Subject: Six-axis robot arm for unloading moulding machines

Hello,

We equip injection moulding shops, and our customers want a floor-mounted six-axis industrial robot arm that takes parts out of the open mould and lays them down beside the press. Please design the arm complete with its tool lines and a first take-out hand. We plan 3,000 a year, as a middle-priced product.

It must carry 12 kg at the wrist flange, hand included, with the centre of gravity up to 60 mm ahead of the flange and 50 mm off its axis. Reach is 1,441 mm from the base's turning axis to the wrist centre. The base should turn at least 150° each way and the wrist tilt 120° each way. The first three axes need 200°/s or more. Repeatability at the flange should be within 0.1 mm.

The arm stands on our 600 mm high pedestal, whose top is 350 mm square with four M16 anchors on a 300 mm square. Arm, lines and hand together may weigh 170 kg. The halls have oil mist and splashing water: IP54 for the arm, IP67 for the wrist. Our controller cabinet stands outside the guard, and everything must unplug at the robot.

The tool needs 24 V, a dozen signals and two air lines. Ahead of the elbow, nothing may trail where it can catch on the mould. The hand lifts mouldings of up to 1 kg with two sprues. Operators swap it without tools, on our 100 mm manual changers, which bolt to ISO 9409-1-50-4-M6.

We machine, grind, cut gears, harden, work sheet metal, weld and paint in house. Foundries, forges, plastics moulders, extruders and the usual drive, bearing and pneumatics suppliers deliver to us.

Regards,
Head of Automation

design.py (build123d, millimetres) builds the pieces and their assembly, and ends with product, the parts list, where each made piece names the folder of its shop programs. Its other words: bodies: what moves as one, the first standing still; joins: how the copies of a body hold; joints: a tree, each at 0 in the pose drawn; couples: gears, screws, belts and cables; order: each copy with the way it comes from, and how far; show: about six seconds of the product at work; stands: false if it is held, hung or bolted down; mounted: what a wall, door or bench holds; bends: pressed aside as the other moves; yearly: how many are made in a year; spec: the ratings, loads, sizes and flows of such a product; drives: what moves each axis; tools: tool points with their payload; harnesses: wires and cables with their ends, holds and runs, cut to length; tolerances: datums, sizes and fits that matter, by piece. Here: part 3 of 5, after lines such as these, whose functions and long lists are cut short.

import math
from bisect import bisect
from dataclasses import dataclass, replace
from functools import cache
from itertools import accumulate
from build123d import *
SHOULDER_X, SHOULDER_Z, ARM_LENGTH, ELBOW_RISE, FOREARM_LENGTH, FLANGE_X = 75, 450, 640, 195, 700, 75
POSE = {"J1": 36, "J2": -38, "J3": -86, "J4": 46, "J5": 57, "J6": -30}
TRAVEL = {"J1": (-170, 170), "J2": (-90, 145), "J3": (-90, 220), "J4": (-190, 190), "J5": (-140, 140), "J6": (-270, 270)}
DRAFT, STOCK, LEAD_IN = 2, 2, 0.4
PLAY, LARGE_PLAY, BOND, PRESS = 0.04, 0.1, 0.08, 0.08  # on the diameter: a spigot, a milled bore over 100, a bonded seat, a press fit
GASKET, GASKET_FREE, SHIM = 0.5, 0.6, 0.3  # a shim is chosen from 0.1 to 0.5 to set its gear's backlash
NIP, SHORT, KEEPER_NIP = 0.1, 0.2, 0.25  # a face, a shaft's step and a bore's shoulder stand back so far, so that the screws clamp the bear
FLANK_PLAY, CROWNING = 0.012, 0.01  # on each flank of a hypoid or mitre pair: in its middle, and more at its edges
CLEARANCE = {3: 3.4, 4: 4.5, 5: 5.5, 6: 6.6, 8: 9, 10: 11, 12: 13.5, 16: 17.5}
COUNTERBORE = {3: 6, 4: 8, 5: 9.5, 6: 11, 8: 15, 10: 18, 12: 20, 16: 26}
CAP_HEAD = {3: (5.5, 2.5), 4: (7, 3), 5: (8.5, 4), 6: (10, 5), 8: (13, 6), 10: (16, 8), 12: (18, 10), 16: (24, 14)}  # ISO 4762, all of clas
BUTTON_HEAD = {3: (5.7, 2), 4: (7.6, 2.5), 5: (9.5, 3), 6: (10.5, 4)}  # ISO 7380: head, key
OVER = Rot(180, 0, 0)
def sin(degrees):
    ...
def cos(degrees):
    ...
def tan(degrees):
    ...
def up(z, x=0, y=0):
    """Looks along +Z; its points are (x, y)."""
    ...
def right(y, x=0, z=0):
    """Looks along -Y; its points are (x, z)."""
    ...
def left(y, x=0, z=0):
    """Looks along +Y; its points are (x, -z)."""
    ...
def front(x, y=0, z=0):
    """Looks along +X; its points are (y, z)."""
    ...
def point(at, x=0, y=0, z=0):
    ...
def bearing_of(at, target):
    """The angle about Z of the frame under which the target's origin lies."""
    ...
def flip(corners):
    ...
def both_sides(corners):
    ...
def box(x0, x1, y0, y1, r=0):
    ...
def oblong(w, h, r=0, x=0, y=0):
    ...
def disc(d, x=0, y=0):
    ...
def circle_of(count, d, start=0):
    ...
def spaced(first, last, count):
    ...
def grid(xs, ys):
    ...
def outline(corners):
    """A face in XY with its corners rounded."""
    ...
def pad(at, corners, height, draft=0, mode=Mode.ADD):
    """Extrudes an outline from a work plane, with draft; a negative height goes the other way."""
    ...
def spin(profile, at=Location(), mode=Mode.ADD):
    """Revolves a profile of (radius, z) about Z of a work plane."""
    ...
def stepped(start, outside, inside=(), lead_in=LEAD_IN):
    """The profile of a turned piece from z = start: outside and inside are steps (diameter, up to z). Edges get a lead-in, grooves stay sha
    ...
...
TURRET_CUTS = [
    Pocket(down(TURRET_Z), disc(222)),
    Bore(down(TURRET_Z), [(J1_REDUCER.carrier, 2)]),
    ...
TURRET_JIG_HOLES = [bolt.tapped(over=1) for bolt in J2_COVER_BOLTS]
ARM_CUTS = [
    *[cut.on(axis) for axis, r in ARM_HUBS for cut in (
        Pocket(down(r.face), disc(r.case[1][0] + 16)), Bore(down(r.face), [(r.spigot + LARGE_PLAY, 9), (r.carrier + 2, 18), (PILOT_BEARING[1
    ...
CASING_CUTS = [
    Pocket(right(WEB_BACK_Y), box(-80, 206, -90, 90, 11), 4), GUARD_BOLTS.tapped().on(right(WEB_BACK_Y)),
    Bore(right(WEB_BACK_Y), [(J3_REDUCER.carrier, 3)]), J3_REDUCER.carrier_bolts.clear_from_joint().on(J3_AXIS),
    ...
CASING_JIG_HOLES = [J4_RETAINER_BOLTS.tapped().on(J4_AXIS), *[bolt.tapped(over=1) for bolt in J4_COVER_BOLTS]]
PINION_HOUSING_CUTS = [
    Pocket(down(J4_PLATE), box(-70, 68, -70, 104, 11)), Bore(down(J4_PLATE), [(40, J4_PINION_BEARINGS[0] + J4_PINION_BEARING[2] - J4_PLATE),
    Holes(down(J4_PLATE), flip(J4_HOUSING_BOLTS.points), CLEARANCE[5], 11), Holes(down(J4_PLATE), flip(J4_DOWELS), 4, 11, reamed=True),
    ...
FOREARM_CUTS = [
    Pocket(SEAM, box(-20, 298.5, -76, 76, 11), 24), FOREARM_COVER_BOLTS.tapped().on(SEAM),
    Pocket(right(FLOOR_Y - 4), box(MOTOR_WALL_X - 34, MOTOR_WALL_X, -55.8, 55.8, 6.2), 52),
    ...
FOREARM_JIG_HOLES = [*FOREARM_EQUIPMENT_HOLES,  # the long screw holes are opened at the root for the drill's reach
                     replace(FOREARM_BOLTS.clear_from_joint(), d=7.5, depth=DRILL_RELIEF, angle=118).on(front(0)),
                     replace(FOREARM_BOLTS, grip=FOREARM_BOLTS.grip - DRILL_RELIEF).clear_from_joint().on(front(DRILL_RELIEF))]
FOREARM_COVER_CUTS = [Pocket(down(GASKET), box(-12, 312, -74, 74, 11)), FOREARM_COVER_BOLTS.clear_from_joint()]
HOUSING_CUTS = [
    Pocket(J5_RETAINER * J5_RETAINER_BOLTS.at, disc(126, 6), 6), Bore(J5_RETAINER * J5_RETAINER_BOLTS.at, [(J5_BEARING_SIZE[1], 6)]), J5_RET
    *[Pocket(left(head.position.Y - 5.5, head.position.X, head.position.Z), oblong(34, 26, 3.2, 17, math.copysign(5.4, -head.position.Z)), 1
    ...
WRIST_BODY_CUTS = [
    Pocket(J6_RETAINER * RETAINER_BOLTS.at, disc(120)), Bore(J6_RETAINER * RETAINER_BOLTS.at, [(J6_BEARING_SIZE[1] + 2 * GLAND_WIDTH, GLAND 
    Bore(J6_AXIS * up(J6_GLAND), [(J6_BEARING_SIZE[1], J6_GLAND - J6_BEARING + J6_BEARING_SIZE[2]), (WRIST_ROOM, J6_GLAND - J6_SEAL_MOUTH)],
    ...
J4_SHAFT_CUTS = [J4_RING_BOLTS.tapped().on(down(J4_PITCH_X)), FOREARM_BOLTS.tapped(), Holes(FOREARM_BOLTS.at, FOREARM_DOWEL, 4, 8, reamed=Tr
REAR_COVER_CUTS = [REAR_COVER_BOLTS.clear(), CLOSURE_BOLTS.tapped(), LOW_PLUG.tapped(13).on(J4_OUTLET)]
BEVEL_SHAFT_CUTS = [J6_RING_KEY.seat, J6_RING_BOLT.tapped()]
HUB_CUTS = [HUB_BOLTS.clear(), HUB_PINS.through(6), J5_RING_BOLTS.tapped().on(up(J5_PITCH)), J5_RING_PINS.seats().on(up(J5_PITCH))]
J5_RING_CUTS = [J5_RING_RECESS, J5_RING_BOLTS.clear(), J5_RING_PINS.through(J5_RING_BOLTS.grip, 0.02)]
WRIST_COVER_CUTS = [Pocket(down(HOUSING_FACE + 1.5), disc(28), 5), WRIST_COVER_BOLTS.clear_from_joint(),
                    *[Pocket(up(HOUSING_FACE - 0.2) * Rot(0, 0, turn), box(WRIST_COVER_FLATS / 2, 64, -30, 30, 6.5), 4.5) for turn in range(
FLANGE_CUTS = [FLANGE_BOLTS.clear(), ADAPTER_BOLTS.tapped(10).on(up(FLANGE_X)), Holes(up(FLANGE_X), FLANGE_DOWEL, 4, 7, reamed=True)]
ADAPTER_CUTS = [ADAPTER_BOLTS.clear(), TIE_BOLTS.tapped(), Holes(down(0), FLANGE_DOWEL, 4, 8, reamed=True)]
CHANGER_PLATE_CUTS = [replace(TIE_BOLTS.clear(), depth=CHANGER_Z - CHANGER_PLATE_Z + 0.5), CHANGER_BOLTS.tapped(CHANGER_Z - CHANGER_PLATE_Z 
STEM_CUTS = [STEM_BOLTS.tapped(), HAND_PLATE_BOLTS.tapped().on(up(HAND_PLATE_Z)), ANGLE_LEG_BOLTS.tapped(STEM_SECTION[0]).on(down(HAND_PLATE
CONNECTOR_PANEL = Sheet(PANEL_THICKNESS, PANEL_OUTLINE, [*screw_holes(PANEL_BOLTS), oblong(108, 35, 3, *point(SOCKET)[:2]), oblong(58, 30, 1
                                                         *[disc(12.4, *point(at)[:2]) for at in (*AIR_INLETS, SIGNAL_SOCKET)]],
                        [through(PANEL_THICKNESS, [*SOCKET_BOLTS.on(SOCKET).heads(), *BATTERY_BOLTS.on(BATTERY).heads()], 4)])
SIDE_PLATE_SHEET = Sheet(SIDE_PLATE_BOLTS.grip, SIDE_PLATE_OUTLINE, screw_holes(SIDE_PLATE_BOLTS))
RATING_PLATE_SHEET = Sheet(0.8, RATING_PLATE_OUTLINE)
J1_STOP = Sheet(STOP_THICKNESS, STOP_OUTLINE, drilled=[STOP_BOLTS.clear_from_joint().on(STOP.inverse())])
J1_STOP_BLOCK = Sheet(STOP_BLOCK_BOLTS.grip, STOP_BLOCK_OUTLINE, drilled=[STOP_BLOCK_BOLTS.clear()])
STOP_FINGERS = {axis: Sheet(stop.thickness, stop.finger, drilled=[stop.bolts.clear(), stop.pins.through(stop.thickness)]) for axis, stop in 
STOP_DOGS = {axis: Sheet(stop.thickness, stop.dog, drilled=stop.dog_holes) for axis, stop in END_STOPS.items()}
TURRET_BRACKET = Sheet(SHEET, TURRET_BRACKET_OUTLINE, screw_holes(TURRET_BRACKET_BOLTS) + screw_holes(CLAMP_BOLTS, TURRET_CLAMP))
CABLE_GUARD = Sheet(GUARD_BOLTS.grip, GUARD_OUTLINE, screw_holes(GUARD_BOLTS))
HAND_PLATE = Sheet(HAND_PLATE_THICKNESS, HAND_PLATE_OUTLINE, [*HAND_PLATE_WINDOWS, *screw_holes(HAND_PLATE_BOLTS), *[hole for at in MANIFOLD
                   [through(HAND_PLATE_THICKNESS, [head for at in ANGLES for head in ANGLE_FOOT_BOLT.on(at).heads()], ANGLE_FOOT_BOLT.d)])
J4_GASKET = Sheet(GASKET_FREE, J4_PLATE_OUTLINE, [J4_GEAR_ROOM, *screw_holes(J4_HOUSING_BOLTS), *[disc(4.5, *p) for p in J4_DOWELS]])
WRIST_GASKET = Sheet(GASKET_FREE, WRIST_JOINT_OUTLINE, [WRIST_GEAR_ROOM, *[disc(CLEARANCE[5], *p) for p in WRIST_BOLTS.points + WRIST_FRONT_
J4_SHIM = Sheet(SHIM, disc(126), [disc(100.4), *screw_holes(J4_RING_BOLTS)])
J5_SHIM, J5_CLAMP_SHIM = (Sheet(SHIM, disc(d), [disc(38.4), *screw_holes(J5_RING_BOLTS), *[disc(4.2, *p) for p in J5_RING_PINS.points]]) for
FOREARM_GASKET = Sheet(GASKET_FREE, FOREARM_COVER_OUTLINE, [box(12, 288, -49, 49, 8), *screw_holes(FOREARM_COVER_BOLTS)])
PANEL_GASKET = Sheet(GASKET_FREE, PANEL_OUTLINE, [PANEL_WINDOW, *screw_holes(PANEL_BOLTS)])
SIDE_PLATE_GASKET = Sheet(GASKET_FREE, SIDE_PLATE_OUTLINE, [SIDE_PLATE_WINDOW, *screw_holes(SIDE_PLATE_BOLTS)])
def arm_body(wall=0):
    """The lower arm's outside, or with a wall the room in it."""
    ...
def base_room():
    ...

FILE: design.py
@cache
def base_body():
    with BuildPart() as body:
        loft([up(z) * outline(corners) for z, corners in BASE_SECTIONS], ruled=True)
        pad(up(-STOCK), FOOT_OUTLINE, FOOT_HEIGHT + STOCK, DRAFT)
        pad(up(220), disc(234), DECK_Z + 3 - 220, DRAFT)
        pad(up(-STOCK), box(PANEL_X - 6, -70, -BOX_Y, BOX_Y, 10), BOX_HEIGHT, 1.2)  # the connector box
        pad(up(-STOCK), box(70, MOTOR_BOX_X, -BOX_Y, BOX_Y, 10), BOX_HEIGHT, 1.2)  # and one round the J1 motor
        spin([(0, 240), (94, 240), (92, DECK_Z - 17, 4), (65, DECK_Z - 17, 4), (63, GEAR_FLOOR_Z + 3, 4), (0, GEAR_FLOOR_Z + 3)], mode=Mode.SUBTRACT)
    return body.part


@cache
def base_casting():
    with BuildPart() as casting:
        add(base_body())
        add(base_room(), mode=Mode.SUBTRACT)
        pad(PANEL * up(-20), PANEL_WINDOW, 30, mode=Mode.SUBTRACT)
    return casting.part


@cache
def j2_cover_body(wall=0):
    """The shoulder cover's outside, or with a wall the room in it."""
    def inset(corners):
        return Face(outline(corners).outer_wire().offset_2d(-wall)) if wall else outline(corners)

    with BuildPart() as body:
        with BuildPart(mode=Mode.PRIVATE) as prism:
            extrude(inset(flip(J2_COVER_OUTLINE)), amount=240, taper=DRAFT)
        add(left(WALL_MIDDLE_Y) * prism.part)
        extrude(inset(J2_COVER_PLAN), amount=600, mode=Mode.INTERSECT)
        fillet([edge for edge in body.edges() if edge.bounding_box().min.Y > 0 and not (edge.geom_type == GeomType.LINE and edge.bounding_box().size.Z > 120)], 20 - wall)
    return body.part


@cache
def turret_casting():
    with BuildPart() as lugs:
        for corners in J2_COVER_LUGS:
            pad(right(WALL_MIDDLE_Y), corners, -39, DRAFT)
        pad(right(WALL_MIDDLE_Y), box(60, 220, 300, 550, 10), -12, DRAFT)  # the web that closes the cover's back
        add(j2_cover_body(COVER_WALL), mode=Mode.INTERSECT)
    with BuildPart() as buttress:
        pad(right(WALL_MIDDLE_Y), box(83, 92, 290, 390), -100, 1.2)
        pad(front(76), TURRET_BUTTRESS, 20, mode=Mode.INTERSECT)
    with BuildPart() as coaming:
        spin(TURRET_COAMING)
        pad(right(120), COAMING_SIDE, 80, mode=Mode.INTERSECT)
    with BuildPart() as casting:
        spin(TURRET_FOOT)
        pad(right(WALL_MIDDLE_Y), TURRET_WALL, WALL_MIDDLE_Y - WALL_BACK_Y, DRAFT)
        pad(right(WALL_MIDDLE_Y), TURRET_WALL, WALL_MIDDLE_Y - WALL_FRONT_Y, DRAFT)
        pad(right(WALL_FRONT_Y - 1), TURRET_RIB, -6, 20)
        pad(up(298), TURRET_LUG, LUG_Z + STOCK - 298, DRAFT)
        pad(up(290), TURRET_CHIN, 16, DRAFT)
        pad(EYES[1] * up(-34), oblong(26, 27, 4), 34 + STOCK, DRAFT)
        add(buttress.part)
        add(coaming.part)
        add(lugs.part)
    return casting.part


@cache
def arm_outside():
    with BuildPart() as body:
        add(arm_body())
        for axis, reducer in ARM_HUBS:
            face = (axis * up(reducer.face)).position
            pad(left(ARM_PARTING_Y + 2, 0, face.Z), disc(reducer.case[1][0] + 7), face.Y + STOCK - ARM_PARTING_Y - 2, DRAFT)
        for at in (*ARM_CLIPS, ARM_EARTH):
            pad(at * up(-4), disc(18), 4 + STOCK, 10)
        for bracket in (LOWER_BRACKET, UPPER_BRACKET):
            for x, y in ARM_BRACKET_BOLTS.points:
                spin([(0, STOCK + 0.6), (10.5, STOCK), (12.5, -9), (0, -9)], bracket.seat * up(0, x, y) * Rot(0, 0, 90))
    return body.part


def arm_windows():
    with BuildPart() as windows:
        for corners in ARM_WINDOWS:
            pad(right(ARM_FACE_Y - ARM_WALL - 2), corners, -40, DRAFT)
    return windows.part


@cache
def arm_core():
    """The room in the lower arm, with the windows by which its core is held."""
    with BuildPart() as core:
        add(arm_body(ARM_WALL))
        for axis, reducer in ARM_HUBS:  # the hubs' floors shut the grease in
            spin([(0, 31), (18, 31), (24, 24), (reducer.case[1][0] / 2 + 2, 24, 4), (reducer.case[1][0] / 2 + 3, 0), (0, 0)], axis * up(reducer.face), Mode.SUBTRACT)
        add(arm_windows())
    return core.part


@cache
def arm_casting():
    with BuildPart() as casting:
        add(arm_outside())
        add(arm_core(), mode=Mode.SUBTRACT)
    return casting.part


def faceted(faces, wall):
    """A body at the elbow that is bounded by flat faces, set back by a wall, with its edges rounded."""
    with BuildPart() as body:
        pad(up(-40), box(100, 320, -30, 220), 320)
        for spot, way in faces:
            split(bisect_by=Plane(spot, z_dir=way).offset(-J4_COVER_ROUND), keep=Keep.BOTTOM)
        offset(amount=J4_COVER_ROUND - wall, kind=Kind.ARC)
    return body.part


@cache
def casing_body():
    with BuildPart() as boss:  # the slanted gear case, over which the motor cover fits
        add(faceted(J4_COVER_SIDES, COVER_WALL))
        split(bisect_by=Plane(SLANT * up(J4_FACE + STOCK)), keep=Keep.BOTTOM)
        split(bisect_by=Plane(SLANT * left(60)), keep=Keep.BOTTOM)
        split(bisect_by=Plane(point(SLANT, 0, -95, J4_FACE + STOCK), z_dir=(0, sin(DRAFT), -cos(DRAFT))), keep=Keep.BOTTOM)
        split(bisect_by=Plane.XY.offset(ELBOW_RISE + 56), keep=Keep.BOTTOM)
    with BuildPart() as top_pad:
        pad(front(100, 0, ELBOW_RISE), TOP_PAD_SECTION, 200)
        pad(right(70, 0, ELBOW_RISE), TOP_PAD, 140, mode=Mode.INTERSECT)
    with BuildPart() as body:
        spin(BARREL, J4_AXIS)
        add(top_pad.part)
        add(boss.part)
        pad(right(WEB_BACK_Y - STOCK), WEB_OUTLINE, WEB_BACK_Y - WEB_FRONT_Y - 2 * STOCK, DRAFT)
        pad(right(WEB_FRONT_Y + STOCK), WEB_RECESS, 22, 3, Mode.SUBTRACT)
    return body.part


@cache
def casing_casting():
    with BuildPart() as casting:
        add(casing_body())
        spin([(0, 100), (78.5, 100), (78.5, J4_BEARING_X - STOCK, 3), (62, J4_BEARING_X - STOCK, 3), (62, 300), (0, 300)], J4_AXIS, Mode.SUBTRACT)
    return casting.part


@cache
def pinion_housing_casting():
    with BuildPart() as casting:
        pad(up(J4_PLATE - STOCK), J4_PLATE_OUTLINE, 8 + STOCK + 1.5, DRAFT)
        pad(up(J4_PLATE_TOP), J4_BOSS_OUTLINE, J4_BOSS_TOP + STOCK - J4_PLATE_TOP, DRAFT)
        split(bisect_by=Plane((0, 26, J4_BOSS_TOP + STOCK), z_dir=(0, cos(30), sin(30))), keep=Keep.BOTTOM)
        pad(up(J4_BOSS_TOP + STOCK), disc(32), -60, DRAFT, Mode.SUBTRACT)
    return casting.part


@cache
def forearm_body():
    with BuildPart() as body:
        loft([front(x) * outline(corners) for x, corners in FOREARM_SECTIONS], ruled=True)
        pad(up(-80), HOOD_CUT, 160, mode=Mode.SUBTRACT)
        pad(SEAM * right(80), [(-30, STOCK), (294, STOCK, 3), (303, 70), (-30, 70)], 160, mode=Mode.SUBTRACT)
    return body.part


@cache
def forearm_core():
    """The cable passage with its trough, the motor room, and the leads' way between them."""
    wall, seat = BOLT_SEAT_X - ROOM_WALL, BOLT_SEAT_X + STOCK
    with BuildPart() as core:
        spin([(0, 240), (CABLE_BORE / 2 - STOCK, 240), (CABLE_BORE / 2 - STOCK, wall - 6), (40, wall - 3), (40, seat), (53.5, seat), (TROUGH_R, HOOD_END), (TROUGH_R, 610), (0, 610)], front(0))
        pad(right(FLOOR_Y), box(wall, 620, -60, 60), 40, mode=Mode.SUBTRACT)
        pad(right(FLOOR_Y - 4), MOTOR_ROOM, 80)
        pad(right(FLOOR_Y - 4), oblong(18, 18, 6, 432, -53), 20, mode=Mode.SUBTRACT)  # a boss keeps the equipment hole blind
        for at in FOREARM_CLIPS:
            pad(at * up(-15), box(-8, 8, -30, 7.5, 7), 15 + STOCK, DRAFT, Mode.SUBTRACT)
        spin([(0, -64), (ROOM_GROMMET_D / 2, -64, 8), (ROOM_GROMMET_D / 2, 5), (0, 5)], ROOM_GROMMET)
        pad(right(-20), box(wall - 46, wall, -8.5, 8.5, 4), 22)
    return core.part


def on_trough_rim(edge):
    return all(p.X > HOOD_CUT[0][0] and p.Y > HOOD_CUT[2][1] and abs(math.hypot(p.Y, p.Z) - TROUGH_R) < 0.1 for p in (edge @ 0, edge @ 1))


@cache
def forearm_casting():
    with BuildPart() as casting:
        add(forearm_body())
        add(forearm_core(), mode=Mode.SUBTRACT)
        fillet(casting.edges().filter_by(on_trough_rim), TROUGH_LIP)
    return casting.part


def forearm_cover_body(wall):
    with BuildPart() as body:
        rim = outline(FOREARM_COVER_OUTLINE)
        extrude(up(GASKET - STOCK) * (Face(rim.outer_wire().offset_2d(-wall)) if wall else rim), amount=50, taper=DRAFT)
        split(bisect_by=Plane(FOREARM_COVER_TOP).offset(-wall), keep=Keep.BOTTOM)
        fillet(body.faces().sort_by(Axis.Z)[-1].edges(), 10 - wall)
        for x, y in FOREARM_COVER_BOLTS.points:  # a scallop for each screw
            pad(up(-STOCK if wall else FOREARM_COVER_BOLTS.grip), oblong(9 + 2 * wall, 29 + 2 * wall, 4.4 + wall, x, y + math.copysign(10, y)), 50, -DRAFT, Mode.SUBTRACT)
    return body.part


@cache
def forearm_cover_casting():
    with BuildPart() as casting:
        add(forearm_cover_body(0))
        add(forearm_cover_body(FOREARM_COVER_WALL), mode=Mode.SUBTRACT)
    return casting.part


@cache
def wrist_housing_casting():
    with BuildPart() as casting:
        pad(right(HOUSING_PARTING_Y), HOUSING_OUTLINE, 24, HOUSING_BEVEL)
        pad(right(HOUSING_PARTING_Y), HOUSING_OUTLINE, -54, DRAFT)
        pad(up(-60), HOUSING_SIDE, 120, mode=Mode.INTERSECT)
        spin([(0, 50), (42.5, 50), (41, 80), (42.5, 110), (0, 110)], J5_AXIS, Mode.SUBTRACT)
        for angle in TRAVEL["J5"]:
            spin(ADAPTER_SWEEP, Rot(0, -angle, 0) * J6_AXIS, Mode.SUBTRACT)
    return casting.part


@cache
def wrist_body_outside():
    with BuildPart() as bridge:
        pad(right(-HUB_FACE), WRIST_BRIDGE, -60)
        pad(up(-60), [(4, -HUB_FACE), (4, -32), (34, -6), (70, -6), (70, -HUB_FACE)], 120, mode=Mode.INTERSECT)
        pad(front(0), oblong(60, 76, 8), 30, mode=Mode.SUBTRACT)
    with BuildPart() as body:
        spin(WRIST_RING, J6_AXIS)
        spin(WRIST_DISC, J5_AXIS * Rot(0, 0, 180))
        add(bridge.part)
    return body.part


@cache
def wrist_body_core():
    with BuildPart() as core:
        spin([(0, 0), (29, 0), (29, 36.5, 2), (41.5, 36.5, 3), (41.5, 90), (0, 90)], J6_AXIS)
        spin([(0, BEVEL_FLOOR + STOCK), (42, BEVEL_FLOOR + STOCK, 3), (42, 80), (0, 80)], J5_AXIS * Rot(0, 0, 180))
    return core.part


@cache
def wrist_body_casting():
    with BuildPart() as casting:
        add(wrist_body_outside())
        add(wrist_body_core(), mode=Mode.SUBTRACT)
    return casting.part


def machined(blank, *features):
    with BuildPart() as part:
        add(blank)
        machine(*features)
    return part.part


def make_base():
    return machined(base_casting(), *BASE_CUTS, *BASE_FOOT_CUTS)


def make_turret():
    return machined(turret_casting(), *TURRET_CUTS, *TURRET_JIG_HOLES)


def make_lower_arm():
    return machined(arm_casting(), *ARM_CUTS)


def make_elbow_casing():
    return machined(casing_casting(), *CASING_CUTS, *CASING_JIG_HOLES)


def make_pinion_housing():
    return machined(pinion_housing_casting(), *PINION_HOUSING_CUTS)


def make_forearm():
    return machined(forearm_casting(), *FOREARM_CUTS, *FOREARM_JIG_HOLES)


def make_forearm_cover():
    return machined(forearm_cover_casting(), *FOREARM_COVER_CUTS)


def make_wrist_housing():
    return machined(wrist_housing_casting(), *HOUSING_CUTS)


def make_wrist_body():
    return machined(wrist_body_casting(), *WRIST_BODY_CUTS)


# ---------------------------------------------------------------- moulded motor covers
@cache
def j2_cover_opening():
    with BuildPart() as opening:
        pad(right(J2_COVER_RIM_Y), box(-200, 300, 200, 650), 60)
        pad(right(J2_COVER_RIM_Y), J2_COVER_WINDOW, -210, SHUT_OFF)
    return opening.part


def make_j2_motor_cover():
    with BuildPart() as part:
        add(j2_cover_body())
        add(j2_cover_opening(), mode=Mode.SUBTRACT)
        add(j2_cover_body(COVER_WALL), mode=Mode.SUBTRACT)
        machine(*[bolt.clear(1) for bolt in J2_COVER_BOLTS])
    return part.part


def j3_cover_body(wall):
    with BuildPart() as body:
        rim = outline(J3_COVER_OUTLINE)
        extrude(Face(rim.outer_wire().offset_2d(-wall)) if wall else rim, amount=J3_COVER_HEIGHT - wall, taper=1.5)
        fillet(body.faces().sort_by(Axis.Z)[-1].edges(), 8 - wall)
    return body.part


@cache
def make_j3_motor_cover():
    with BuildPart() as part:
        add(j3_cover_body(0))
        for x, y in J3_COVER_BOLTS.points:
            pad(up(0), oblong(26, 26, 6, x, y - math.copysign(6, y)), J3_COVER_BOLTS.grip, DRAFT)
            pad(up(0), disc(CLEARANCE[4], x, y), J3_COVER_BOLTS.grip, mode=Mode.SUBTRACT)
        add(j3_cover_body(COVER_WALL), mode=Mode.SUBTRACT)
    return part.part

@cache
def j4_cover_opening():
    with BuildPart() as opening:
        pad(front(50), J4_COVER_RIM, 300)
    return opening.part


def make_j4_motor_cover():
    with BuildPart() as part:
        add(faceted(J4_COVER_SIDES + J4_COVER_ENDS, 0))
        add(j4_cover_opening(), mode=Mode.SUBTRACT)
        add(faceted(J4_COVER_SIDES + J4_COVER_ENDS, COVER_WALL), mode=Mode.SUBTRACT)
        machine(*[bolt.clear(1) for bolt in J4_COVER_BOLTS])
    return part.part


# ---------------------------------------------------------------- gears and turned pieces
def turned(profile, *features):
    with BuildPart() as part:
        spin(profile)
        machine(*features)
    return part.part


def spur_teeth(gear):
    """Cuts involute gaps of 20 degrees; a tooth points along +X."""
    base, root, top = gear.r * cos(20), gear.r - 1.25 * gear.module, gear.tip / 2 + 0.2 * gear.module

    def involute(r):
        angle = math.acos(min(base / r, 1))
        return math.tan(angle) - angle

    def flank(r, side):
        half = (math.pi * gear.module / 2 + gear.backlash) / (2 * gear.r) + involute(r) - involute(gear.r)
        return Vector(r * math.cos(half), side * r * math.sin(half))

    foot = max(base, root + 0.1 * gear.module)
    flanks = [Edge.make_three_point_arc(*(flank(r, side) for r in (foot, gear.r, top))) for side in (1, -1)]
    lines = [Edge.make_line(flank(root, side), flank(foot, side)) for side in (1, -1)] + [Edge.make_line(flank(r, 1), flank(r, -1)) for r in (root, top)]
    gap = Solid.extrude(up(gear.start) * Face(Wire(flanks + lines)), (0, 0, gear.end - gear.start))
    add([Rot(0, 0, 360 * (k + 0.5) / gear.teeth) * gap for k in range(gear.teeth)], mode=Mode.SUBTRACT, clean=False)


def keyway(key):
    pad(up(-200), box(0, key.top, -key.w / 2, key.w / 2), 400, mode=Mode.SUBTRACT)


def keyed_gear(profile, gear, key):
    with BuildPart() as part:
        spin(profile)
        keyway(key)
        spur_teeth(gear)
    return part.part


def ring_teeth(pair):
    """Cuts the gaps of a hypoid ring gear, lofted through level sections."""
    def level(z):
        flanks = [[pair.flank_point(radius, z, side) for radius in spaced(pair.face[0] - 0.5, pair.face[1] + 0.5, 9)] for side in (1, -1)]
        return Wire([*(Edge.make_spline(flank, parameters=list(range(9))) for flank in flanks), *(Edge.make_line(flanks[0][k], flanks[1][k]) for k in (0, -1))])

    gap = Solid.make_loft([level(z) for z in spaced(pair.floor, pair.addendum, 6)])
    add([Rot(0, 0, 360 * k / pair.teeth) * gap for k in range(pair.teeth)], mode=Mode.SUBTRACT, clean=False)


def pinion_thread(pair):
    """Cuts the grooves of a hypoid pinion; its thread stands on +X in the middle of the mesh."""
    pitch, root, top = pair.lead / pair.starts, pair.r - pair.dedendum, pair.tip / 2 + 0.1
    profile = [(r, side * ((pitch - pair.thread) / 2 + (r - pair.r) * tan(pair.flank))) for side, r in ((-1, root), (-1, top), (1, top), (1, root))]
    turn = Solid.sweep(Plane.XZ * outline(profile), Edge.make_helix(pair.lead, pair.lead, pair.r, lefthand=pair.hand < 0), is_frenet=True)
    starts = [pair.mesh + (k + 0.5) * pitch for k in range(-20, 20)]
    add([up(z) * turn for z in starts if pair.span[0] - pair.lead - pitch / 2 < z < pair.span[1] + pitch / 2], mode=Mode.SUBTRACT, clean=False)


def pinion_shaft(profile, pair):
    with BuildPart() as thread:
        spin(profile)
        split(bisect_by=Plane.XY.offset(pair.span[1] + 1), keep=Keep.BOTTOM)
        pinion_thread(pair)
    with BuildPart() as shaft:
        spin(profile)
        split(bisect_by=Plane.XY.offset(pair.span[1] + 1), keep=Keep.TOP)
        add(thread.part)
    return shaft.part


def bevel_flank(r, height, side):
    """A point of a mitre gear's flank, a spherical involute: across from where the pitch cone has radius r, so many modules above it."""
    def involute(cone):
        return math.acos(cos(cone) / cos(base)) / sin(base) - math.acos(tan(base) / tan(cone))

    base, cone = math.degrees(math.asin(sin(45) * cos(BEVEL_FLANK))), 45 + math.degrees(math.atan(math.sqrt(2) * height / BEVEL_TEETH))
    half = math.pi / (2 * BEVEL_TEETH) + involute(cone) - involute(45) + (FLANK_PLAY + CROWNING * height ** 2) / sum(BEVEL_SPAN)
    ray = Vector(sin(cone) * math.cos(half), side * sin(cone) * math.sin(half), cos(cone))
    return ray * (2 * r / (ray.X + ray.Z))


def bevel_teeth():
    def across(r):
        flanks = [[bevel_flank(r, height, side) for height in spaced(-BEVEL_DEPTH, BEVEL_DEPTH, 5)] for side in (1, -1)]
        return Wire([*map(Edge.make_spline, flanks), *(Edge.make_line(flanks[0][k], flanks[1][k]) for k in (0, -1))])

    gap = Solid.make_loft([across(r) for r in BEVEL_SPAN], ruled=True)
    add([Rot(0, 0, 360 * k / BEVEL_TEETH) * gap for k in range(BEVEL_TEETH)], mode=Mode.SUBTRACT, clean=False)


def make_j1_pipe():
    return turned(J1_PIPE_PROFILE)


def make_j1_pinion():
    return keyed_gear(J1_PINION_PROFILE, J1_PINION, MOTOR_90.key)


def make_j1_centre_gear():
    with BuildPart() as part:
        spin(J1_WHEEL_PROFILE)
        machine(J1_WHEEL_BOLTS.clear())
        spur_teeth(J1_WHEEL)
    return part.part


def make_j4_motor_gear():
    return keyed_gear(J4_GEAR_PROFILE, J4_GEAR, MOTOR_60.key)


def make_j4_pinion_shaft():
    with BuildPart() as part:
        add(pinion_shaft(J4_PINION_PROFILE, J4_HYPOID))  # a cylindrical pinion that a lathe can cut
        spur_teeth(J4_WHEEL)
    return part.part


def make_j4_pinion_spacer():
    return turned(J4_SPACER_PROFILE)


def make_j4_ring_gear():
    with BuildPart() as part:
        spin(J4_RING_PROFILE)
        machine(J4_RING_BOLTS.clear())
        ring_teeth(J4_HYPOID)
    return part.part


def make_j4_hollow_shaft():
    return turned(J4_SHAFT_PROFILE, *J4_SHAFT_CUTS)


def make_j4_bearing_retainer():
    return turned(J4_RETAINER_PROFILE, J4_RETAINER_BOLTS.clear())


def make_j4_seal_collar():
    return turned(J4_COLLAR_PROFILE)


def make_j4_rear_cover():
    return turned(REAR_COVER_PROFILE, *REAR_COVER_CUTS)


def make_rear_closure():
    return turned(CLOSURE_PROFILE, CLOSURE_BOLTS.clear(), CLOSURE_CABLES)


def make_casing_pipe():
    return turned(PIPE_PROFILE)


def make_j5_motor_gear():
    return keyed_gear(J5_GEAR_PROFILE, J5_GEAR, MOTOR_40.key)


def make_j6_motor_gear():
    return keyed_gear(J6_GEAR_PROFILE, J6_GEAR, MOTOR_40.key)


def make_j5_wheel():
    return keyed_gear(J5_WHEEL_PROFILE, J5_WHEEL, WHEEL_KEY)


def make_j6_wheel():
    return keyed_gear(J6_WHEEL_PROFILE, J6_WHEEL, WHEEL_KEY)


@cache
def make_wrist_pinion():
    return machined(pinion_shaft(WRIST_PINION_PROFILE, WRIST_HYPOID), PINION_COVE, WHEEL_KEY.seat)


@cache
def make_inner_sleeve():
    return turned(INNER_SLEEVE_PROFILE)


@cache
def make_outer_sleeve():
    return turned(OUTER_SLEEVE_PROFILE)


@cache
def make_pinion_keeper():
    return turned(KEEPER_PROFILE, KEEPER_PIN_HOLES)


def make_j5_ring_gear():
    with BuildPart() as part:
        spin(J5_RING_PROFILE)
        machine(*J5_RING_CUTS)
        ring_teeth(WRIST_HYPOID)
    return part.part


def make_j6_ring_gear():
    with BuildPart() as part:
        spin(J6_RING_PROFILE)
        keyway(J6_RING_KEY)
        machine(J6_RING_RECESS, J6_PULLER_HOLES)
        ring_teeth(WRIST_HYPOID)
    return part.part


def make_j6_spacer():
    return turned(J6_SPACER_PROFILE)


def make_j5_hub():
    return turned(HUB_PROFILE, *HUB_CUTS)


def make_j6_bevel_shaft():
    with BuildPart() as part:
        spin(BEVEL_SHAFT_PROFILE)
        machine(*BEVEL_SHAFT_CUTS)
        bevel_teeth()
    return part.part


def make_j6_hollow_shaft():
    with BuildPart() as part:
        spin(J6_SHAFT_PROFILE)
        machine(FLANGE_BOLTS.tapped())
        bevel_teeth()
    return part.part


def make_tool_flange():
    return turned(FLANGE_PROFILE, *FLANGE_CUTS)


def make_j5_retainer():
    return turned(J5_RETAINER_PROFILE, J5_RETAINER_BOLTS.clear())


def make_wrist_retainer():
    return turned(RETAINER_PROFILE, RETAINER_BOLTS.clear())


def make_wrist_cover():
    return turned(WRIST_COVER_PROFILE, *WRIST_COVER_CUTS)


def make_tool_adapter():
    return turned(ADAPTER_PROFILE, *ADAPTER_CUTS)


def make_insulating_spacer():
    return turned(SPACER_PROFILE, SPACER_WINDOW)


@cache
def make_tie_post():
    return turned(tube(POST_BORE, POST_D, SPACER_Z, CHANGER_PLATE_Z))


def make_conduit_bush():
    return turned(BUSH_PROFILE, *BUSH_CUTS)


def make_changer_plate():
    return turned(CHANGER_PLATE_PROFILE, *CHANGER_PLATE_CUTS)


def make_stem_foot():
    return turned(STEM_FOOT_PROFILE, STEM_FOOT_BOLTS.clear(), STEM_BOLTS.clear())


def make_hand_stem():
    with BuildPart() as part:
        pad(up(STEM_Z), oblong(*STEM_SECTION), HAND_PLATE_Z - STEM_Z)
        machine(*STEM_CUTS)
    return part.part


# ---------------------------------------------------------------- plates, gaskets and brackets
def flat(sheet):
    with BuildPart() as part:
        extrude(outline(sheet.corners), amount=sheet.thickness)
        for corners in sheet.cutouts:
            extrude(outline(corners), amount=sheet.thickness, mode=Mode.SUBTRACT)
        machine(*sheet.drilled)
    return part.part


def make_connector_panel():
    return flat(CONNECTOR_PANEL)


def make_side_plate():
    return flat(SIDE_PLATE_SHEET)


def make_rating_plate():
    return flat(RATING_PLATE_SHEET)


def make_j1_stop():
    return flat(J1_STOP)


def make_j1_stop_block():
    return flat(J1_STOP_BLOCK)


def make_j2_stop_finger():
    return flat(STOP_FINGERS["J2"])


def make_j2_stop_dog():
    return flat(STOP_DOGS["J2"])


def make_j3_stop_finger():
    return flat(STOP_FINGERS["J3"])


def make_j3_stop_dog():
    return machined(flat(STOP_DOGS["J3"]), *END_STOPS["J3"].wing_cuts)


def make_turret_bracket():
    return flat(TURRET_BRACKET)


def make_hand_plate():
    return flat(HAND_PLATE)


@cache
def make_stem_angle():
    heel, half, top = STEM_SECTION[0] / 2, ANGLE_WIDTH / 2, max(z for _, z, _ in ANGLE_LEG)
    with BuildPart() as part:
        pad(right(20), [(ANGLE_TOE, 0), (ANGLE_TOE, ANGLE_SHEET), (heel + ANGLE_SHEET, ANGLE_SHEET, ANGLE_BEND), (heel + ANGLE_SHEET, top), (heel, top), (heel, 0, ANGLE_BEND + ANGLE_SHEET)], 40)
        pad(front(0), [(-half, 0), (half, 0), *ANGLE_LEG], 2 * ANGLE_TOE, mode=Mode.INTERSECT)
        machine(ANGLE_FOOT_BOLT.clear(), ANGLE_LEG_BOLTS.clear())
    return part.part


def make_cable_guard():
    return flat(CABLE_GUARD)


def make_j4_gasket():
    return flat(J4_GASKET)


def make_wrist_gasket():
    return flat(WRIST_GASKET)


def make_j4_shim():
    return flat(J4_SHIM)


def make_j5_shim():
    return flat(J5_SHIM)


def make_j5_clamp_shim():
    return flat(J5_CLAMP_SHIM)


def make_forearm_gasket():
    return flat(FOREARM_GASKET)


def make_panel_gasket():
    return flat(PANEL_GASKET)


def make_side_plate_gasket():
    return flat(SIDE_PLATE_GASKET)


def arm_bracket(bracket):
    inner, outer, root = bracket.blade_y, bracket.blade_y - SHEET, SHEET + BEND_RADIUS
    with BuildPart() as part:
        pad(front(-BRACKET_FOOT / 2), [(BRACKET_TOE, 0), (BRACKET_TOE, SHEET), (inner, SHEET, BEND_RADIUS), (inner, root), (outer, root), (outer, 0, root)], BRACKET_FOOT)
        pad(right(inner), bracket.blade, SHEET)
        machine(ARM_BRACKET_BOLTS.clear(), CLAMP_BOLTS.clear().on(bracket.clamp_seat))
    return part.part


def make_lower_conduit_bracket():
    return arm_bracket(LOWER_BRACKET)


def make_upper_conduit_bracket():
    return arm_bracket(UPPER_BRACKET)


def make_elbow_bracket():
    x, low, high, r = ELBOW_BRACKET_X, WEB_TOP_Z, ELBOW_RISE - CLAMP_HEIGHT, BEND_RADIUS
    with BuildPart() as part:
        pad(right(80), [(ELBOW_TOE_X, low), (ELBOW_TOE_X, low + SHEET), (x + SHEET, low + SHEET, r), (x + SHEET, high, r + SHEET),
                        (ELBOW_HEEL_X, high), (ELBOW_HEEL_X, high - SHEET), (x, high - SHEET, r), (x, low, r + SHEET)], 160)
        pad(front(-100), ELBOW_BRACKET_OUTLINE, 200, mode=Mode.INTERSECT)
        machine(ELBOW_BRACKET_BOLTS.clear(), CLAMP_BOLTS.clear().on(ELBOW_CLAMP))
    return part.part


# ---------------------------------------------------------------- bought: servo motors
def o_ring_groove(bore, cord, face, way=-1):
    spin(tube(bore - 0.4, bore + 2.5 * cord, face, face + way * 0.8 * cord), mode=Mode.SUBTRACT)


def octagon(across, r=0):
    return [(x, y, r) for x, y in circle_of(8, across / cos(22.5), 22.5)]


@cache
def make_stator(motor):
    length, shaft = motor.lengths[0], motor.key.shaft
    with BuildPart() as part:
        pad(up(0), oblong(motor.side, motor.side, motor.side / 12), -motor.flange)
        pad(up(0), octagon(motor.side - 1, 3), -length)
        pad(up(0), disc(motor.pilot[0] - PLAY), motor.pilot[1])
        pad(motor.sockets[0], oblong(*[motor.socket] * 2, 2), -0.75 * motor.socket)
        spin(stepped(-length, [(shaft + 3.05, 6 - length), (0.5 * motor.side + 1, -8), (shaft + 3.05, motor.pilot[1])], lead_in=0), mode=Mode.SUBTRACT)
        machine(Bore(up(motor.pilot[1]), [motor.seal_seat]))
        o_ring_groove(*motor.o_ring, 0)
        machine(WRIST_MOTOR_BOLTS.tapped() if motor is MOTOR_40 else motor.bolts.clear())
    return part.part


@cache
def make_rotor(motor):
    length, brake, shaft = motor.lengths[0], motor.lengths[1], motor.key.shaft
    middle = -length - brake / 2
    with BuildPart() as part:  # from the rear: code disc, brake disc, magnets, shaft
        spin(stepped(-length - brake - 5, [(0.6 * motor.cap, -length - brake - 3), (shaft, middle - 2), (0.65 * motor.side, middle + 2), (shaft + 3, 6.05 - length),
                                           (0.5 * motor.side, -8.05), (shaft + 3, motor.shoulder), (shaft - 0.02, motor.shaft)], lead_in=0.3))
        machine(motor.key.seat, motor.end_hole)
    return part.part


@cache
def make_brake(motor):
    length, brake, shaft = motor.lengths[0], motor.lengths[1], motor.key.shaft
    middle = -length - brake / 2
    with BuildPart() as part:
        pad(up(-length), octagon(motor.side - 1, 3), -brake)
        spin(stepped(-length - brake, [(shaft + 2, middle - 2.3), (0.65 * motor.side + 2, middle + 2.3), (shaft + 5, -length)], lead_in=0), mode=Mode.SUBTRACT)
    return part.part


@cache
def make_encoder_board(motor):
    z = -motor.lengths[0] - motor.lengths[1] - 7
    with BuildPart() as part:
        pad(up(z), disc(motor.cap - 4), -1.6)
        for x, y in circle_of(3, 0.4 * motor.cap):
            pad(up(z - 1.6), oblong(0.16 * motor.cap, 0.16 * motor.cap, 0, x, y), -1.5)
    return part.part


@cache
def make_encoder_cap(motor):
    z, length = -motor.lengths[0] - motor.lengths[1], motor.lengths[2]
    with BuildPart() as part:
        pad(up(z), octagon(motor.cap, 5), -length)
        chamfer(part.faces().sort_by(Axis.Z)[0].edges(), 2)
        pad(motor.sockets[1], oblong(16, 13, 2), -motor.lengths[2] / 2 + 1)
        pad(up(z), disc(motor.cap - 4), 3 - length, mode=Mode.SUBTRACT)
    return part.part

# ---------------------------------------------------------------- bought: reducers; their teeth and ring pins are left out
def make_reducer_case(r):
    seat = r.carrier + 6
    with BuildPart() as part:
        spin(stepped(r.start, r.case, [(seat, r.plate), (r.carrier - 3, r.back), (seat, r.end)], 0.8))
        spin(tube(r.spigot - 1.6 * REDUCER_CORD, r.spigot, r.face + 2.6, r.face + 5.4), mode=Mode.SUBTRACT)
        machine(r.case_bolts.tapped() if r is J1_REDUCER else r.case_bolts.clear(), *[stop.dog_pins.clear(r.case_bolts.grip) for stop in END_STOPS.values() if stop.reducer is r])
    return part.part


def make_reducer_carrier(r):
    seat, wide = r.carrier - 10.05, MAIN_BEARING_WIDTH + 0.03
    with BuildPart() as part:
        spin(stepped(0, [(r.carrier - PLAY, r.plate - wide), (seat, r.plate)], [(r.bore, r.plate)]))
        spin(stepped(r.back, [(seat, r.back + wide), (r.carrier - 2, r.end)], [(max(r.bore, r.sun + 0.05), r.end)]))
        for x, y in circle_of(3, r.cranks, 60):
            pad(up(r.plate), disc(r.crank + 4, x, y), r.back - r.plate)
        for x, y in circle_of(3, r.cranks):
            pad(up(r.back), disc(r.crank, x, y), r.end - r.back, mode=Mode.SUBTRACT)
        o_ring_groove(*r.o_ring, 0, 1)
        machine(r.carrier_bolts.tapped())
        if r is J1_REDUCER:
            machine(Holes(up(r.end), J1_GREASE_WAYS, 10, r.end - r.back), Holes(OVER, flip(J1_GREASE_WAYS[1:2]), 6, r.plate, sink=0.8 * REDUCER_CORD, head=12.2))
    return part.part


@cache
def make_main_bearing(r):
    return turned(tube(r.carrier - 10, r.carrier + 6, 0, MAIN_BEARING_WIDTH))


@cache
def make_cycloid_disc(r):
    with BuildPart() as part:
        pad(up(0), disc(r.carrier - 5.5), r.disc)
        holes = [disc(r.bore + 4), *[disc(r.crank + 4, *p) for p in circle_of(3, r.cranks)], *[disc(r.crank + 8, *p) for p in circle_of(3, r.cranks, 60)]]
        holes += [disc(12, *p) for p in J1_GREASE_WAYS if r is J1_REDUCER]
        extrude([outline(corners) for corners in holes], amount=r.disc, mode=Mode.SUBTRACT)
    return part.part


@cache
def make_crankshaft(r):
    with BuildPart() as part:
        spin(stepped(r.plate, [(r.crank, r.end + 1), (r.cranks - r.sun - 0.5, r.end + 1 + PLANET_WIDTH)]))
        for at in r.discs:
            pad(at, disc(r.crank + 4), r.disc)
    return part.part


def make_j1_sun_gear():
    r, nose = J1_REDUCER, J1_WHEEL_BEARING_Z - SHORT
    return turned(stepped(r.back - 0.9, [(r.sun + 4, r.back - 0.05), (r.sun, r.end + 0.05), (r.sun + 4, r.end + 0.9), (r.sun, r.end + PLANET_WIDTH + 2),
                                         (J1_SUN_FLANGE, J1_WHEEL.start), (J1_WHEEL_BEARING[1] - PLAY, nose)],
                          [(r.bore, J1_WHEEL.start), (J1_WHEEL_SHOULDER, nose)], 0), J1_WHEEL_BOLTS.tapped())


def make_pilot_bearing():
    bore, d, w = PILOT_BEARING
    return turned(stepped(0, [(d, w)], [(bore, w)]))


def make_input_gear(r, motor, length):
    shaft, nose = motor.key.shaft, length + 8
    with BuildPart() as part:
        spin(stepped(motor.shoulder, [(shaft + 12, motor.shaft + 5), (r.sun, length), (PILOT_BEARING[0] - PLAY, nose)],
                     [(shaft, motor.shaft + 1), (CLEARANCE[motor.end_screw], length), (COUNTERBORE[motor.end_screw], nose)]))
        pad(up(0), box(0, motor.key.top, -motor.key.w / 2, motor.key.w / 2), motor.shaft + 1, mode=Mode.SUBTRACT)
    return part.part


# ---------------------------------------------------------------- bought: standard parts
@cache
def make_screw(d, length):
    head, key = CAP_HEAD[d]
    with BuildPart() as part:
        spin([(0, -length), (0.4 * d, -length), (d / 2, 0.1 * d - length), (d / 2, 0), (head / 2, 0), (head / 2, 0.9 * d), (head / 2 - 0.1 * d, d), (0, d)])
        pad(up(d), circle_of(6, key / cos(30)), -0.55 * d, mode=Mode.SUBTRACT)
    return part.part


@cache
def make_button_screw(d, length):
    head, key = BUTTON_HEAD[d]
    with BuildPart() as part:
        spin([(0, -length), (0.4 * d, -length), (d / 2, 0.1 * d - length), (d / 2, 0), (head / 2, 0), (head / 2, 0.12 * d), (0.42 * d, 0.55 * d), (0, 0.55 * d)])
        pad(up(0.55 * d), circle_of(6, key / cos(30)), -0.35 * d, mode=Mode.SUBTRACT)
    return part.part


@cache
def make_washer(bore, d, thickness):
    return turned(tube(bore, d, 0, thickness))


@cache
def make_dowel(d=4, length=12):
    return turned(stepped(0, [(d, length)]))


@cache
def make_key(w, length):
    with BuildPart() as part:
        pad(up(0), oblong(w, length, w / 2), w)
    return part.part


@cache
def make_o_ring(bore, cord):
    with BuildPart() as part:
        Torus((bore + cord) / 2, cord / 2)
    return part.part


@cache
def make_lip_seal(bore, d, w):
    r, big = bore / 2, d / 2
    t = (big - r) / 4
    return turned([(r + 0.4, 0), (big, 0), (big, w), (big - t, w), (big - t, w / 3), (r + 1.5 * t, w / 3), (r + t, 0.9 * w), (r + 0.3, 0.9 * w), (r - 0.02, 0.7 * w)])


def raceway(bore, d, w, play):
    """The line between a bearing's rings; the rolling bodies are drawn as a ridge of the inner ring."""
    r, ridge = bore / 2 + 0.18 * (d - bore), min(0.15 * (d - bore), 0.3 * w)
    return [(r + 15 * play, 0), (r + 15 * play, w / 2 - ridge + 14 * play), (r + ridge + play, w / 2), (r + 15 * play, w / 2 + ridge - 14 * play), (r + 15 * play, w)]


def bearing_ring(seat, edge, race, w):
    return turned([(seat, LEAD_IN), (seat + edge, 0), *race, (seat + edge, w), (seat, w - LEAD_IN)])


@cache
def make_inner_ring(bore, d, w):
    return bearing_ring(bore / 2, LEAD_IN, raceway(bore, d, w, -0.015), w)


@cache
def make_outer_ring(bore, d, w):
    return bearing_ring(d / 2, -LEAD_IN, raceway(bore, d, w, 0.015), w)


def taper_race(z):
    """The radius of a 30203's outer raceway, from the cone's back face."""
    return 18.3 - z * tan(13)


@cache
def make_taper_cone():
    # Its rollers and cage are drawn as one cone with it
    r, small = J4_PINION_BEARING[0] / 2, J4_CONE - 1
    return bearing_ring(r, LEAD_IN, [(14.3, 0), (14.3, 2), (taper_race(3) - 0.01, 3), (taper_race(small) - 0.01, small), (11.7, small), (11.7, J4_CONE)], J4_CONE)


@cache
def make_taper_cup():
    _, d, back = J4_PINION_BEARING
    face = back - J4_CUP
    return turned([(taper_race(face), face), (d / 2, face), (d / 2, back - 1), (d / 2 - 1, back), (taper_race(back), back)])


@cache
def make_locknut(size):
    thread, _, d, height = size
    with BuildPart() as part:
        spin(stepped(0, [(d, height)], [(thread, height)]))
        for x, y in circle_of(4, d):
            pad(up(0), oblong(3.5, 3.5, 0, x, y), height, mode=Mode.SUBTRACT)
    return part.part


@cache
def make_thin_nut(d, flats):
    with BuildPart() as part:
        pad(up(0), circle_of(6, flats / cos(30)), 4)
        pad(up(0), disc(d), 4, mode=Mode.SUBTRACT)
    return part.part


@cache
def make_grommet():
    return turned(stepped(-1.5, [(10, 0), (CLOSURE_CABLES.d + 0.3, CLOSURE_WALL)], [(5.6, CLOSURE_WALL)], 0))


def make_pipe_edge_guard():
    bore, seat, rim = PASSAGE / 2, PIPE_D / 2 - 0.65, PIPE_D / 2 + 0.9
    return turned([(seat, -6), (rim, -6, 0.8), (rim, 3, 1.1), (bore, 3, 1.1), (bore, 0), (seat, 0)])


def make_motor_room_grommet():
    return turned(stepped(-ROOM_WALL, [(ROOM_GROMMET_D + 1.5, 0)]), Holes(up(0), ROOM_LEADS, 5.6, ROOM_WALL))


def make_edge_grommet(corners, wall, lining=2):
    """It lines a window whose face is z = 0."""
    with BuildPart() as part:
        rim = outline(corners).outer_wire()
        extrude(Face(rim), amount=-wall)
        extrude(Face(rim.offset_2d(2.5)), amount=1.5)
        extrude(Face(rim.offset_2d(-lining)), amount=wall, both=True, mode=Mode.SUBTRACT)
    return part.part


def make_sealing_cap():
    return turned(stepped(0, [(40, 7)], [(36, 5), (0, 7)]))


@cache
def make_lifting_eye():
    with BuildPart() as part:
        spin([(0, -13), (4, -13), (4, 0), (10, 0), (10, 3), (6, 6), (0, 6)])
        with Locations(right(0, 0, 18)):
            Torus(14, 4)
    return part.part


# ---------------------------------------------------------------- bought: connectors, clamps and the hand's parts
def make_robot_socket():
    with BuildPart() as lever:  # a stirrup round each end hooks over the hood's pins
        pad(right(24.5), LEVER_OUTLINE, 49)
        pad(up(0), box(0, 63, -23, 23), 50, mode=Mode.SUBTRACT)
        pad(right(25), oblong(14, 5.2, 2.5, LEVER_X - 4.4, LEVER_PIN_Z), 50, mode=Mode.SUBTRACT)
    with BuildPart() as part:
        pad(up(0), oblong(140, 43, 4), 4)
        pad(up(0), oblong(120, 43, 6), 28)
        pad(up(0), oblong(104, 34, 3), -10)  # the insert
        for side in (Rot(0, 0, 0), Rot(0, 0, 180)):
            add(side * lever.part)
            pad(side * right(24.8), disc(7, LEVER_X, LEVER_PIVOT_Z), 49.6)
        machine(SOCKET_BOLTS.clear())
    return part.part


def make_cable_plug():
    with BuildPart() as part:
        pad(up(28), oblong(122, 45, 7), 5)
        loft([up(33) * outline(oblong(120, 43, 6)), up(104) * outline(oblong(112, 42, 8))])
        for x in (-LEVER_X, LEVER_X):
            pad(right(24.8), disc(5, x, LEVER_PIN_Z), 49.6)
        for x in PLUG_GLANDS:
            pad(up(104, x), circle_of(6, 33), 9)
            spin([(0, 113), (13, 113), (13, 124, 4), (0, 124)], Pos(x, 0))
    return part.part


def make_battery_case():
    with BuildPart() as part:
        pad(up(0), oblong(84, 32, 5), 4)
        pad(up(0), oblong(58, 28, 12), 10)
        pad(up(0), oblong(57.6, 29.6, 14), -108)
        machine(BATTERY_BOLTS.clear())
    return part.part


def make_signal_socket():
    with BuildPart() as part:
        pad(up(0), circle_of(6, 19), 4)
        spin(stepped(-14, [(12, 16)], [(0, 6), (9, 16)]))
    return part.part


@cache
def make_air_inlet():
    with BuildPart() as part:
        pad(up(0), circle_of(6, 19), 9)
        spin(stepped(-12, [(12, 18), (16, 40)]))
        pad(up(-12), disc(6), 52, mode=Mode.SUBTRACT)
    return part.part


@cache
def make_hose_fitting():
    with BuildPart() as part:
        pad(up(0), circle_of(6, 12 / cos(30)), 6)
        spin(stepped(-6, [(6, 0), (11, 15)]))
        pad(up(-6), disc(3.5), 21, mode=Mode.SUBTRACT)
    return part.part


@cache
def make_grease_port():
    # Port and screw cap are drawn as one solid
    with BuildPart() as part:
        pad(up(0), circle_of(6, 10 / cos(30)), 3)
        spin(stepped(-12, [(6, 0), (9, 7)]))
        pad(up(-12), disc(3.5), 17, mode=Mode.SUBTRACT)
    return part.part


def clip_eye(bore):
    return 0, bore / 2 + 7.5, bore / 2 + 4


@cache
def make_cable_clip(bore):
    _, y, z = clip_eye(bore)
    with BuildPart() as part:
        pad(up(0), box(-6, 6, -6, 8, 2), 2)
        pad(front(-6), [(5.5, 1), (8, 1), (y, z), (6, z)], 12)
        pad(front(-6), disc(bore + 3, y, z), 12)
        pad(front(-6), disc(bore, y, z), 12, mode=Mode.SUBTRACT)
        machine(CLIP_BOLT.clear())
    return part.part


@cache
def make_conduit_clamp():
    # Foot and hinged half are drawn as one solid
    with BuildPart() as part:
        pad(front(-15), [(-37, 0, 2), (37, 0, 2), (37, CLAMP_HEIGHT + 35, 22), (-37, CLAMP_HEIGHT + 35, 22)], 30)
        for y in (-39, 39):  # hinge and latch
            pad(front(-10), oblong(8, 24, 3, y, CLAMP_HEIGHT), 20)
        pad(front(-15), disc(CLAMP_BORE, 0, CLAMP_HEIGHT), 30, mode=Mode.SUBTRACT)
        machine(CLAMP_BOLTS.tapped())
    return part.part


def swivel_sleeve(at):
    """A sleeve along X, with a bolted collar and a trumpet mouth at each end."""
    axis, r = at * front(0), CLAMP_BORE / 2
    spin(stepped(-SLEEVE_END, [(72, -30), (65, 30), (72, SLEEVE_END)]), axis)
    for x, z in grid((-38, 38), (-41, 31)):
        pad(axis * up(z), oblong(12, 16, 2, x), 10)
    spin(both_sides([(r, 24, 50), (r + 8, SLEEVE_END), (0, SLEEVE_END)]), axis, Mode.SUBTRACT)


def make_swivel_conduit_clamp():
    # The sleeve tilts on trunnions in a fork, which turns on its foot; all are drawn as one solid
    sleeve = up(GIMBAL_HEIGHT) * CLAMP_SWIVEL
    fork = Rot(0, 0, bearing_of(up(0), sleeve * Pos(1, 0)))
    with BuildPart() as part:
        pad(up(0), oblong(24, 70, 8), 8)
        for side in (fork, fork * Rot(0, 0, 180)):
            pad(side * front(-11), [(18, 8), (41, 8), (41, GIMBAL_HEIGHT), (35, GIMBAL_HEIGHT), (35, 24, 4), (18, 19)], 22)
            pad(side * left(35), disc(22, 0, -GIMBAL_HEIGHT), 6)
            pad(side * left(30), disc(12, 0, -GIMBAL_HEIGHT), 13)
        swivel_sleeve(sleeve)
        machine(CLAMP_BOLTS.tapped())
    return part.part


def make_swivel_conduit_guide():
    # Clip, ball-jointed sleeve and the socket that grips the elbow's hose are drawn as one solid
    with BuildPart() as part:
        add(make_conduit_clamp())
        swivel_sleeve(up(CLAMP_HEIGHT) * GUIDE_SWIVEL)
        pad(front(RIB_PITCH), disc(CLAMP_BORE + 8, 0, CLAMP_HEIGHT), 3 * RIB_PITCH)
        pad(front(RIB_PITCH), disc(CLAMP_BORE, 0, CLAMP_HEIGHT), ELBOW_RIBS * RIB_PITCH, mode=Mode.SUBTRACT)
    return part.part


def crests(ribs):
    return [CLAMP_BORE / 2 - RIB_DEPTH * (k % 2) for k in range(2 * ribs + 1)]


def corrugated(ribs):
    """The profile of a straight length of hose."""
    skin = [(r, k * RIB_PITCH / 2) for k, r in enumerate(crests(ribs))]
    return skin + [(r - CONDUIT_WALL, z) for r, z in skin[::-1]]


def make_elbow_conduit():
    return turned(corrugated(ELBOW_RIBS))


def make_forearm_conduit():
    # Its cover and the interlocked strip under it are drawn as one wall
    half = POSE["J5"] / 2
    stations = [up(CONDUIT_BEND / cos(half)) * Rot(0, -angle, 0) * front(0, 0, -CONDUIT_BEND) for angle in spaced(-half, half, 2 * BEND_RIBS + 1)]
    with BuildPart() as part:
        for wall, mode in ((0, Mode.ADD), (CONDUIT_WALL, Mode.SUBTRACT)):
            loft([at * outline(disc(2 * (r - wall))) for at, r in zip(stations, crests(BEND_RIBS))], ruled=True, mode=mode)
        for at, ribs in ((stations[0] * OVER, FOREARM_RIBS), (stations[-1], WRIST_RIBS)):
            spin(corrugated(ribs), at)
    return part.part


def make_conduit_spring():
    # Its coils are drawn as the tube that they fill
    return turned(tube(SPRING_D - 2 * SPRING_WIRE, SPRING_D, 0, BUSH_X - CONDUIT_TAIL_X))


def make_conduit_ferrule():
    """Its ribs fill the hose's last two corrugations. Its flange seats the spring, and its round mouth leads the lines in."""
    ribs = [(r - CONDUIT_WALL, k * RIB_PITCH / 2) for k, r in enumerate(crests(3)[:-1])]
    return turned([(FERRULE_BORE / 2, -FERRULE_FLANGE, 5), (FERRULE_D / 2, -FERRULE_FLANGE, 1), (FERRULE_D / 2, 0, 0.5), *ribs, (FERRULE_BORE / 2, ribs[-1][1], 2)])


@cache
def make_line_guide():
    """Its bead lies in one corrugation of the hose."""
    r = CLAMP_BORE / 2 - RIB_DEPTH - CONDUIT_WALL
    return turned(both_sides([(r + RIB_DEPTH / 2, RIB_PITCH / 4), (r, RIB_PITCH / 2), (r, RIB_PITCH), (14, RIB_PITCH, 5)]))


def make_line_rider():
    r = (CLAMP_BORE - CONDUIT_PLAY) / 2 - RIB_DEPTH - CONDUIT_WALL
    return turned(both_sides([(r, 2 * RIB_PITCH, 4), (LINES_D / 2, 2 * RIB_PITCH, 5)]))


def make_conduit_end_ring():
    """Its rib lies in the hose's last corrugation, and takes the spring's pull to the adapter's lip."""
    # Its two halves are drawn as one ring
    mouth = FOREARM_LENGTH - BEND_START_X + WRIST_RIBS * RIB_PITCH - FLANGE_X
    rib = [(r + CONDUIT_PLAY / 2, mouth - k * RIB_PITCH / 2) for k, r in enumerate(crests(1))]
    ring = stepped(SWIVEL_Z[0] + 0.1, [(SWIVEL_SEAT - 0.2, SWIVEL_Z[1] - 0.1)], [(CLAMP_BORE + CONDUIT_PLAY, SWIVEL_Z[1] - 0.1)])
    return turned([*ring[:-2], *rib, *ring[-2:]])


def make_changer_master():
    with BuildPart() as part:
        spin(stepped(CHANGER_Z - 4, [(31.5 - PLAY, CHANGER_Z), (100, CHANGER_JOINT), (34, CHANGER_JOINT + 14)], lead_in=1))
        pad(up(CHANGER_Z + 4), CHANGER_PORTS, CHANGER_JOINT - CHANGER_Z - 4)
        machine(CHANGER_BOLTS.clear())
    return part.part


def make_changer_tool_side():
    with BuildPart() as part:
        spin(stepped(CHANGER_JOINT, [(100, STEM_FOOT_Z)], [(34, CHANGER_JOINT + 15), (0, STEM_FOOT_Z)], 1))
        pad(up(CHANGER_JOINT), CHANGER_PORTS, PORT_BLOCK)
        machine(STEM_FOOT_BOLTS.tapped())
    return part.part


@cache
def make_cup_stem():
    with BuildPart() as part:
        pad(up(0), circle_of(6, 13 / cos(30)), 4)
        spin(stepped(-CUP_STEM, [(8, 0), (10, CUP_SHOULDER), (6, CUP_SHOULDER + 4)]))
        spin(stepped(-CUP_STEM, [(5, 5 - CUP_STEM), (3, CUP_SHOULDER + 4)], lead_in=0), mode=Mode.SUBTRACT)
    return part.part


@cache
def make_suction_cup():
    return turned([(3, 0), (5, 0), (5, 4), (8, 7, 1), (5, 10, 1), (8.5, 17), (7.7, 17), (3.8, 10, 1), (6.6, 7, 0.5), (3, 4)])


@cache
def make_cup_fitting():
    with BuildPart() as part:
        pad(up(0), circle_of(6, 10 / cos(30)), 5)
        spin(stepped(-4, [(5, 0), (9, CUP_PORT - CUP_STEM)]))
        pad(up(-4), disc(2.5), CUP_PORT, mode=Mode.SUBTRACT)
    return part.part


@cache
def make_vacuum_manifold():
    length, width, height = MANIFOLD_SIZE
    with BuildPart() as part:
        pad(up(0), oblong(length, width, 2), height)
        for x in (MANIFOLD_INLET, *MANIFOLD_OUTLETS):
            spin(stepped(height, [(10, height + COLLAR)]), Pos(x, 0))
            pad(up(height + COLLAR, x), disc(2.5), -12, mode=Mode.SUBTRACT)
        pad(front(-20, 0, height - 6), disc(5), 40, mode=Mode.SUBTRACT)
        machine(MANIFOLD_BOLTS.tapped())
    return part.part


def make_tie_mount():
    with BuildPart() as part:
        pad(up(0), oblong(19, 19, 2), 1.2)
        pad(up(0), oblong(6, 10), TIE_MOUNT_HEIGHT)
        pad(up(1.2), oblong(6, 5), 1.6, mode=Mode.SUBTRACT)
    return part.part


@cache
def make_sprue_gripper():
    # Push-in port, cylinder, threaded barrel and rod; the piston is left out
    rod = [(8, GRIPPER_ROD - 4), (6, GRIPPER_ROD - 2), (8, GRIPPER_ROD)]
    with BuildPart() as part:
        spin(stepped(-GRIPPER_PORT, [(9, -28), (16, 0), (12, GRIPPER_BARREL), *rod], [(2.5, -24), (0, GRIPPER_ROD)]))
        add(make_gripper_switch(), mode=Mode.SUBTRACT)
    return part.part


@cache
def make_gripper_jaws():
    # The two padded jaws are drawn shut, as one solid
    with BuildPart() as part:
        spin([(3, -4), (7, -4), (8.5, 2), (8.5, 28, 2), (0, 28), (0, 0), (4, 0), (4, -2), (3, -2)], up(GRIPPER_ROD))
        pad(up(GRIPPER_ROD + 8), oblong(1, 20), 20, mode=Mode.SUBTRACT)
    return part.part


@cache
def make_gripper_switch():
    """A band holds its tongue in a slot of the cylinder."""
    with BuildPart() as part:
        pad(GRIPPER_SWITCH, oblong(6, 6, 1), -20)
        pad(GRIPPER_SWITCH, box(0, 4.5, -1.5, 1.5), -20)
        spin(tube(16, 17.6, -19, -13))
    return part.part


# ---------------------------------------------------------------- the pieces that the shop makes: material, finish
YELLOW, BLACK = "#f6dc0e paint", "#2b3034 paint"
IRON, DUCTILE, CAST_ALUMINIUM, ALUMINIUM = "cast iron", "ductile iron", "aluminium A356", "aluminium 6061-T6"
GEAR_STEEL, SHAFT_STEEL, MILD_STEEL, PLATE_STEEL = "case-hardening steel 16MnCr5", "steel C45", "mild steel S235", "structural steel S355"
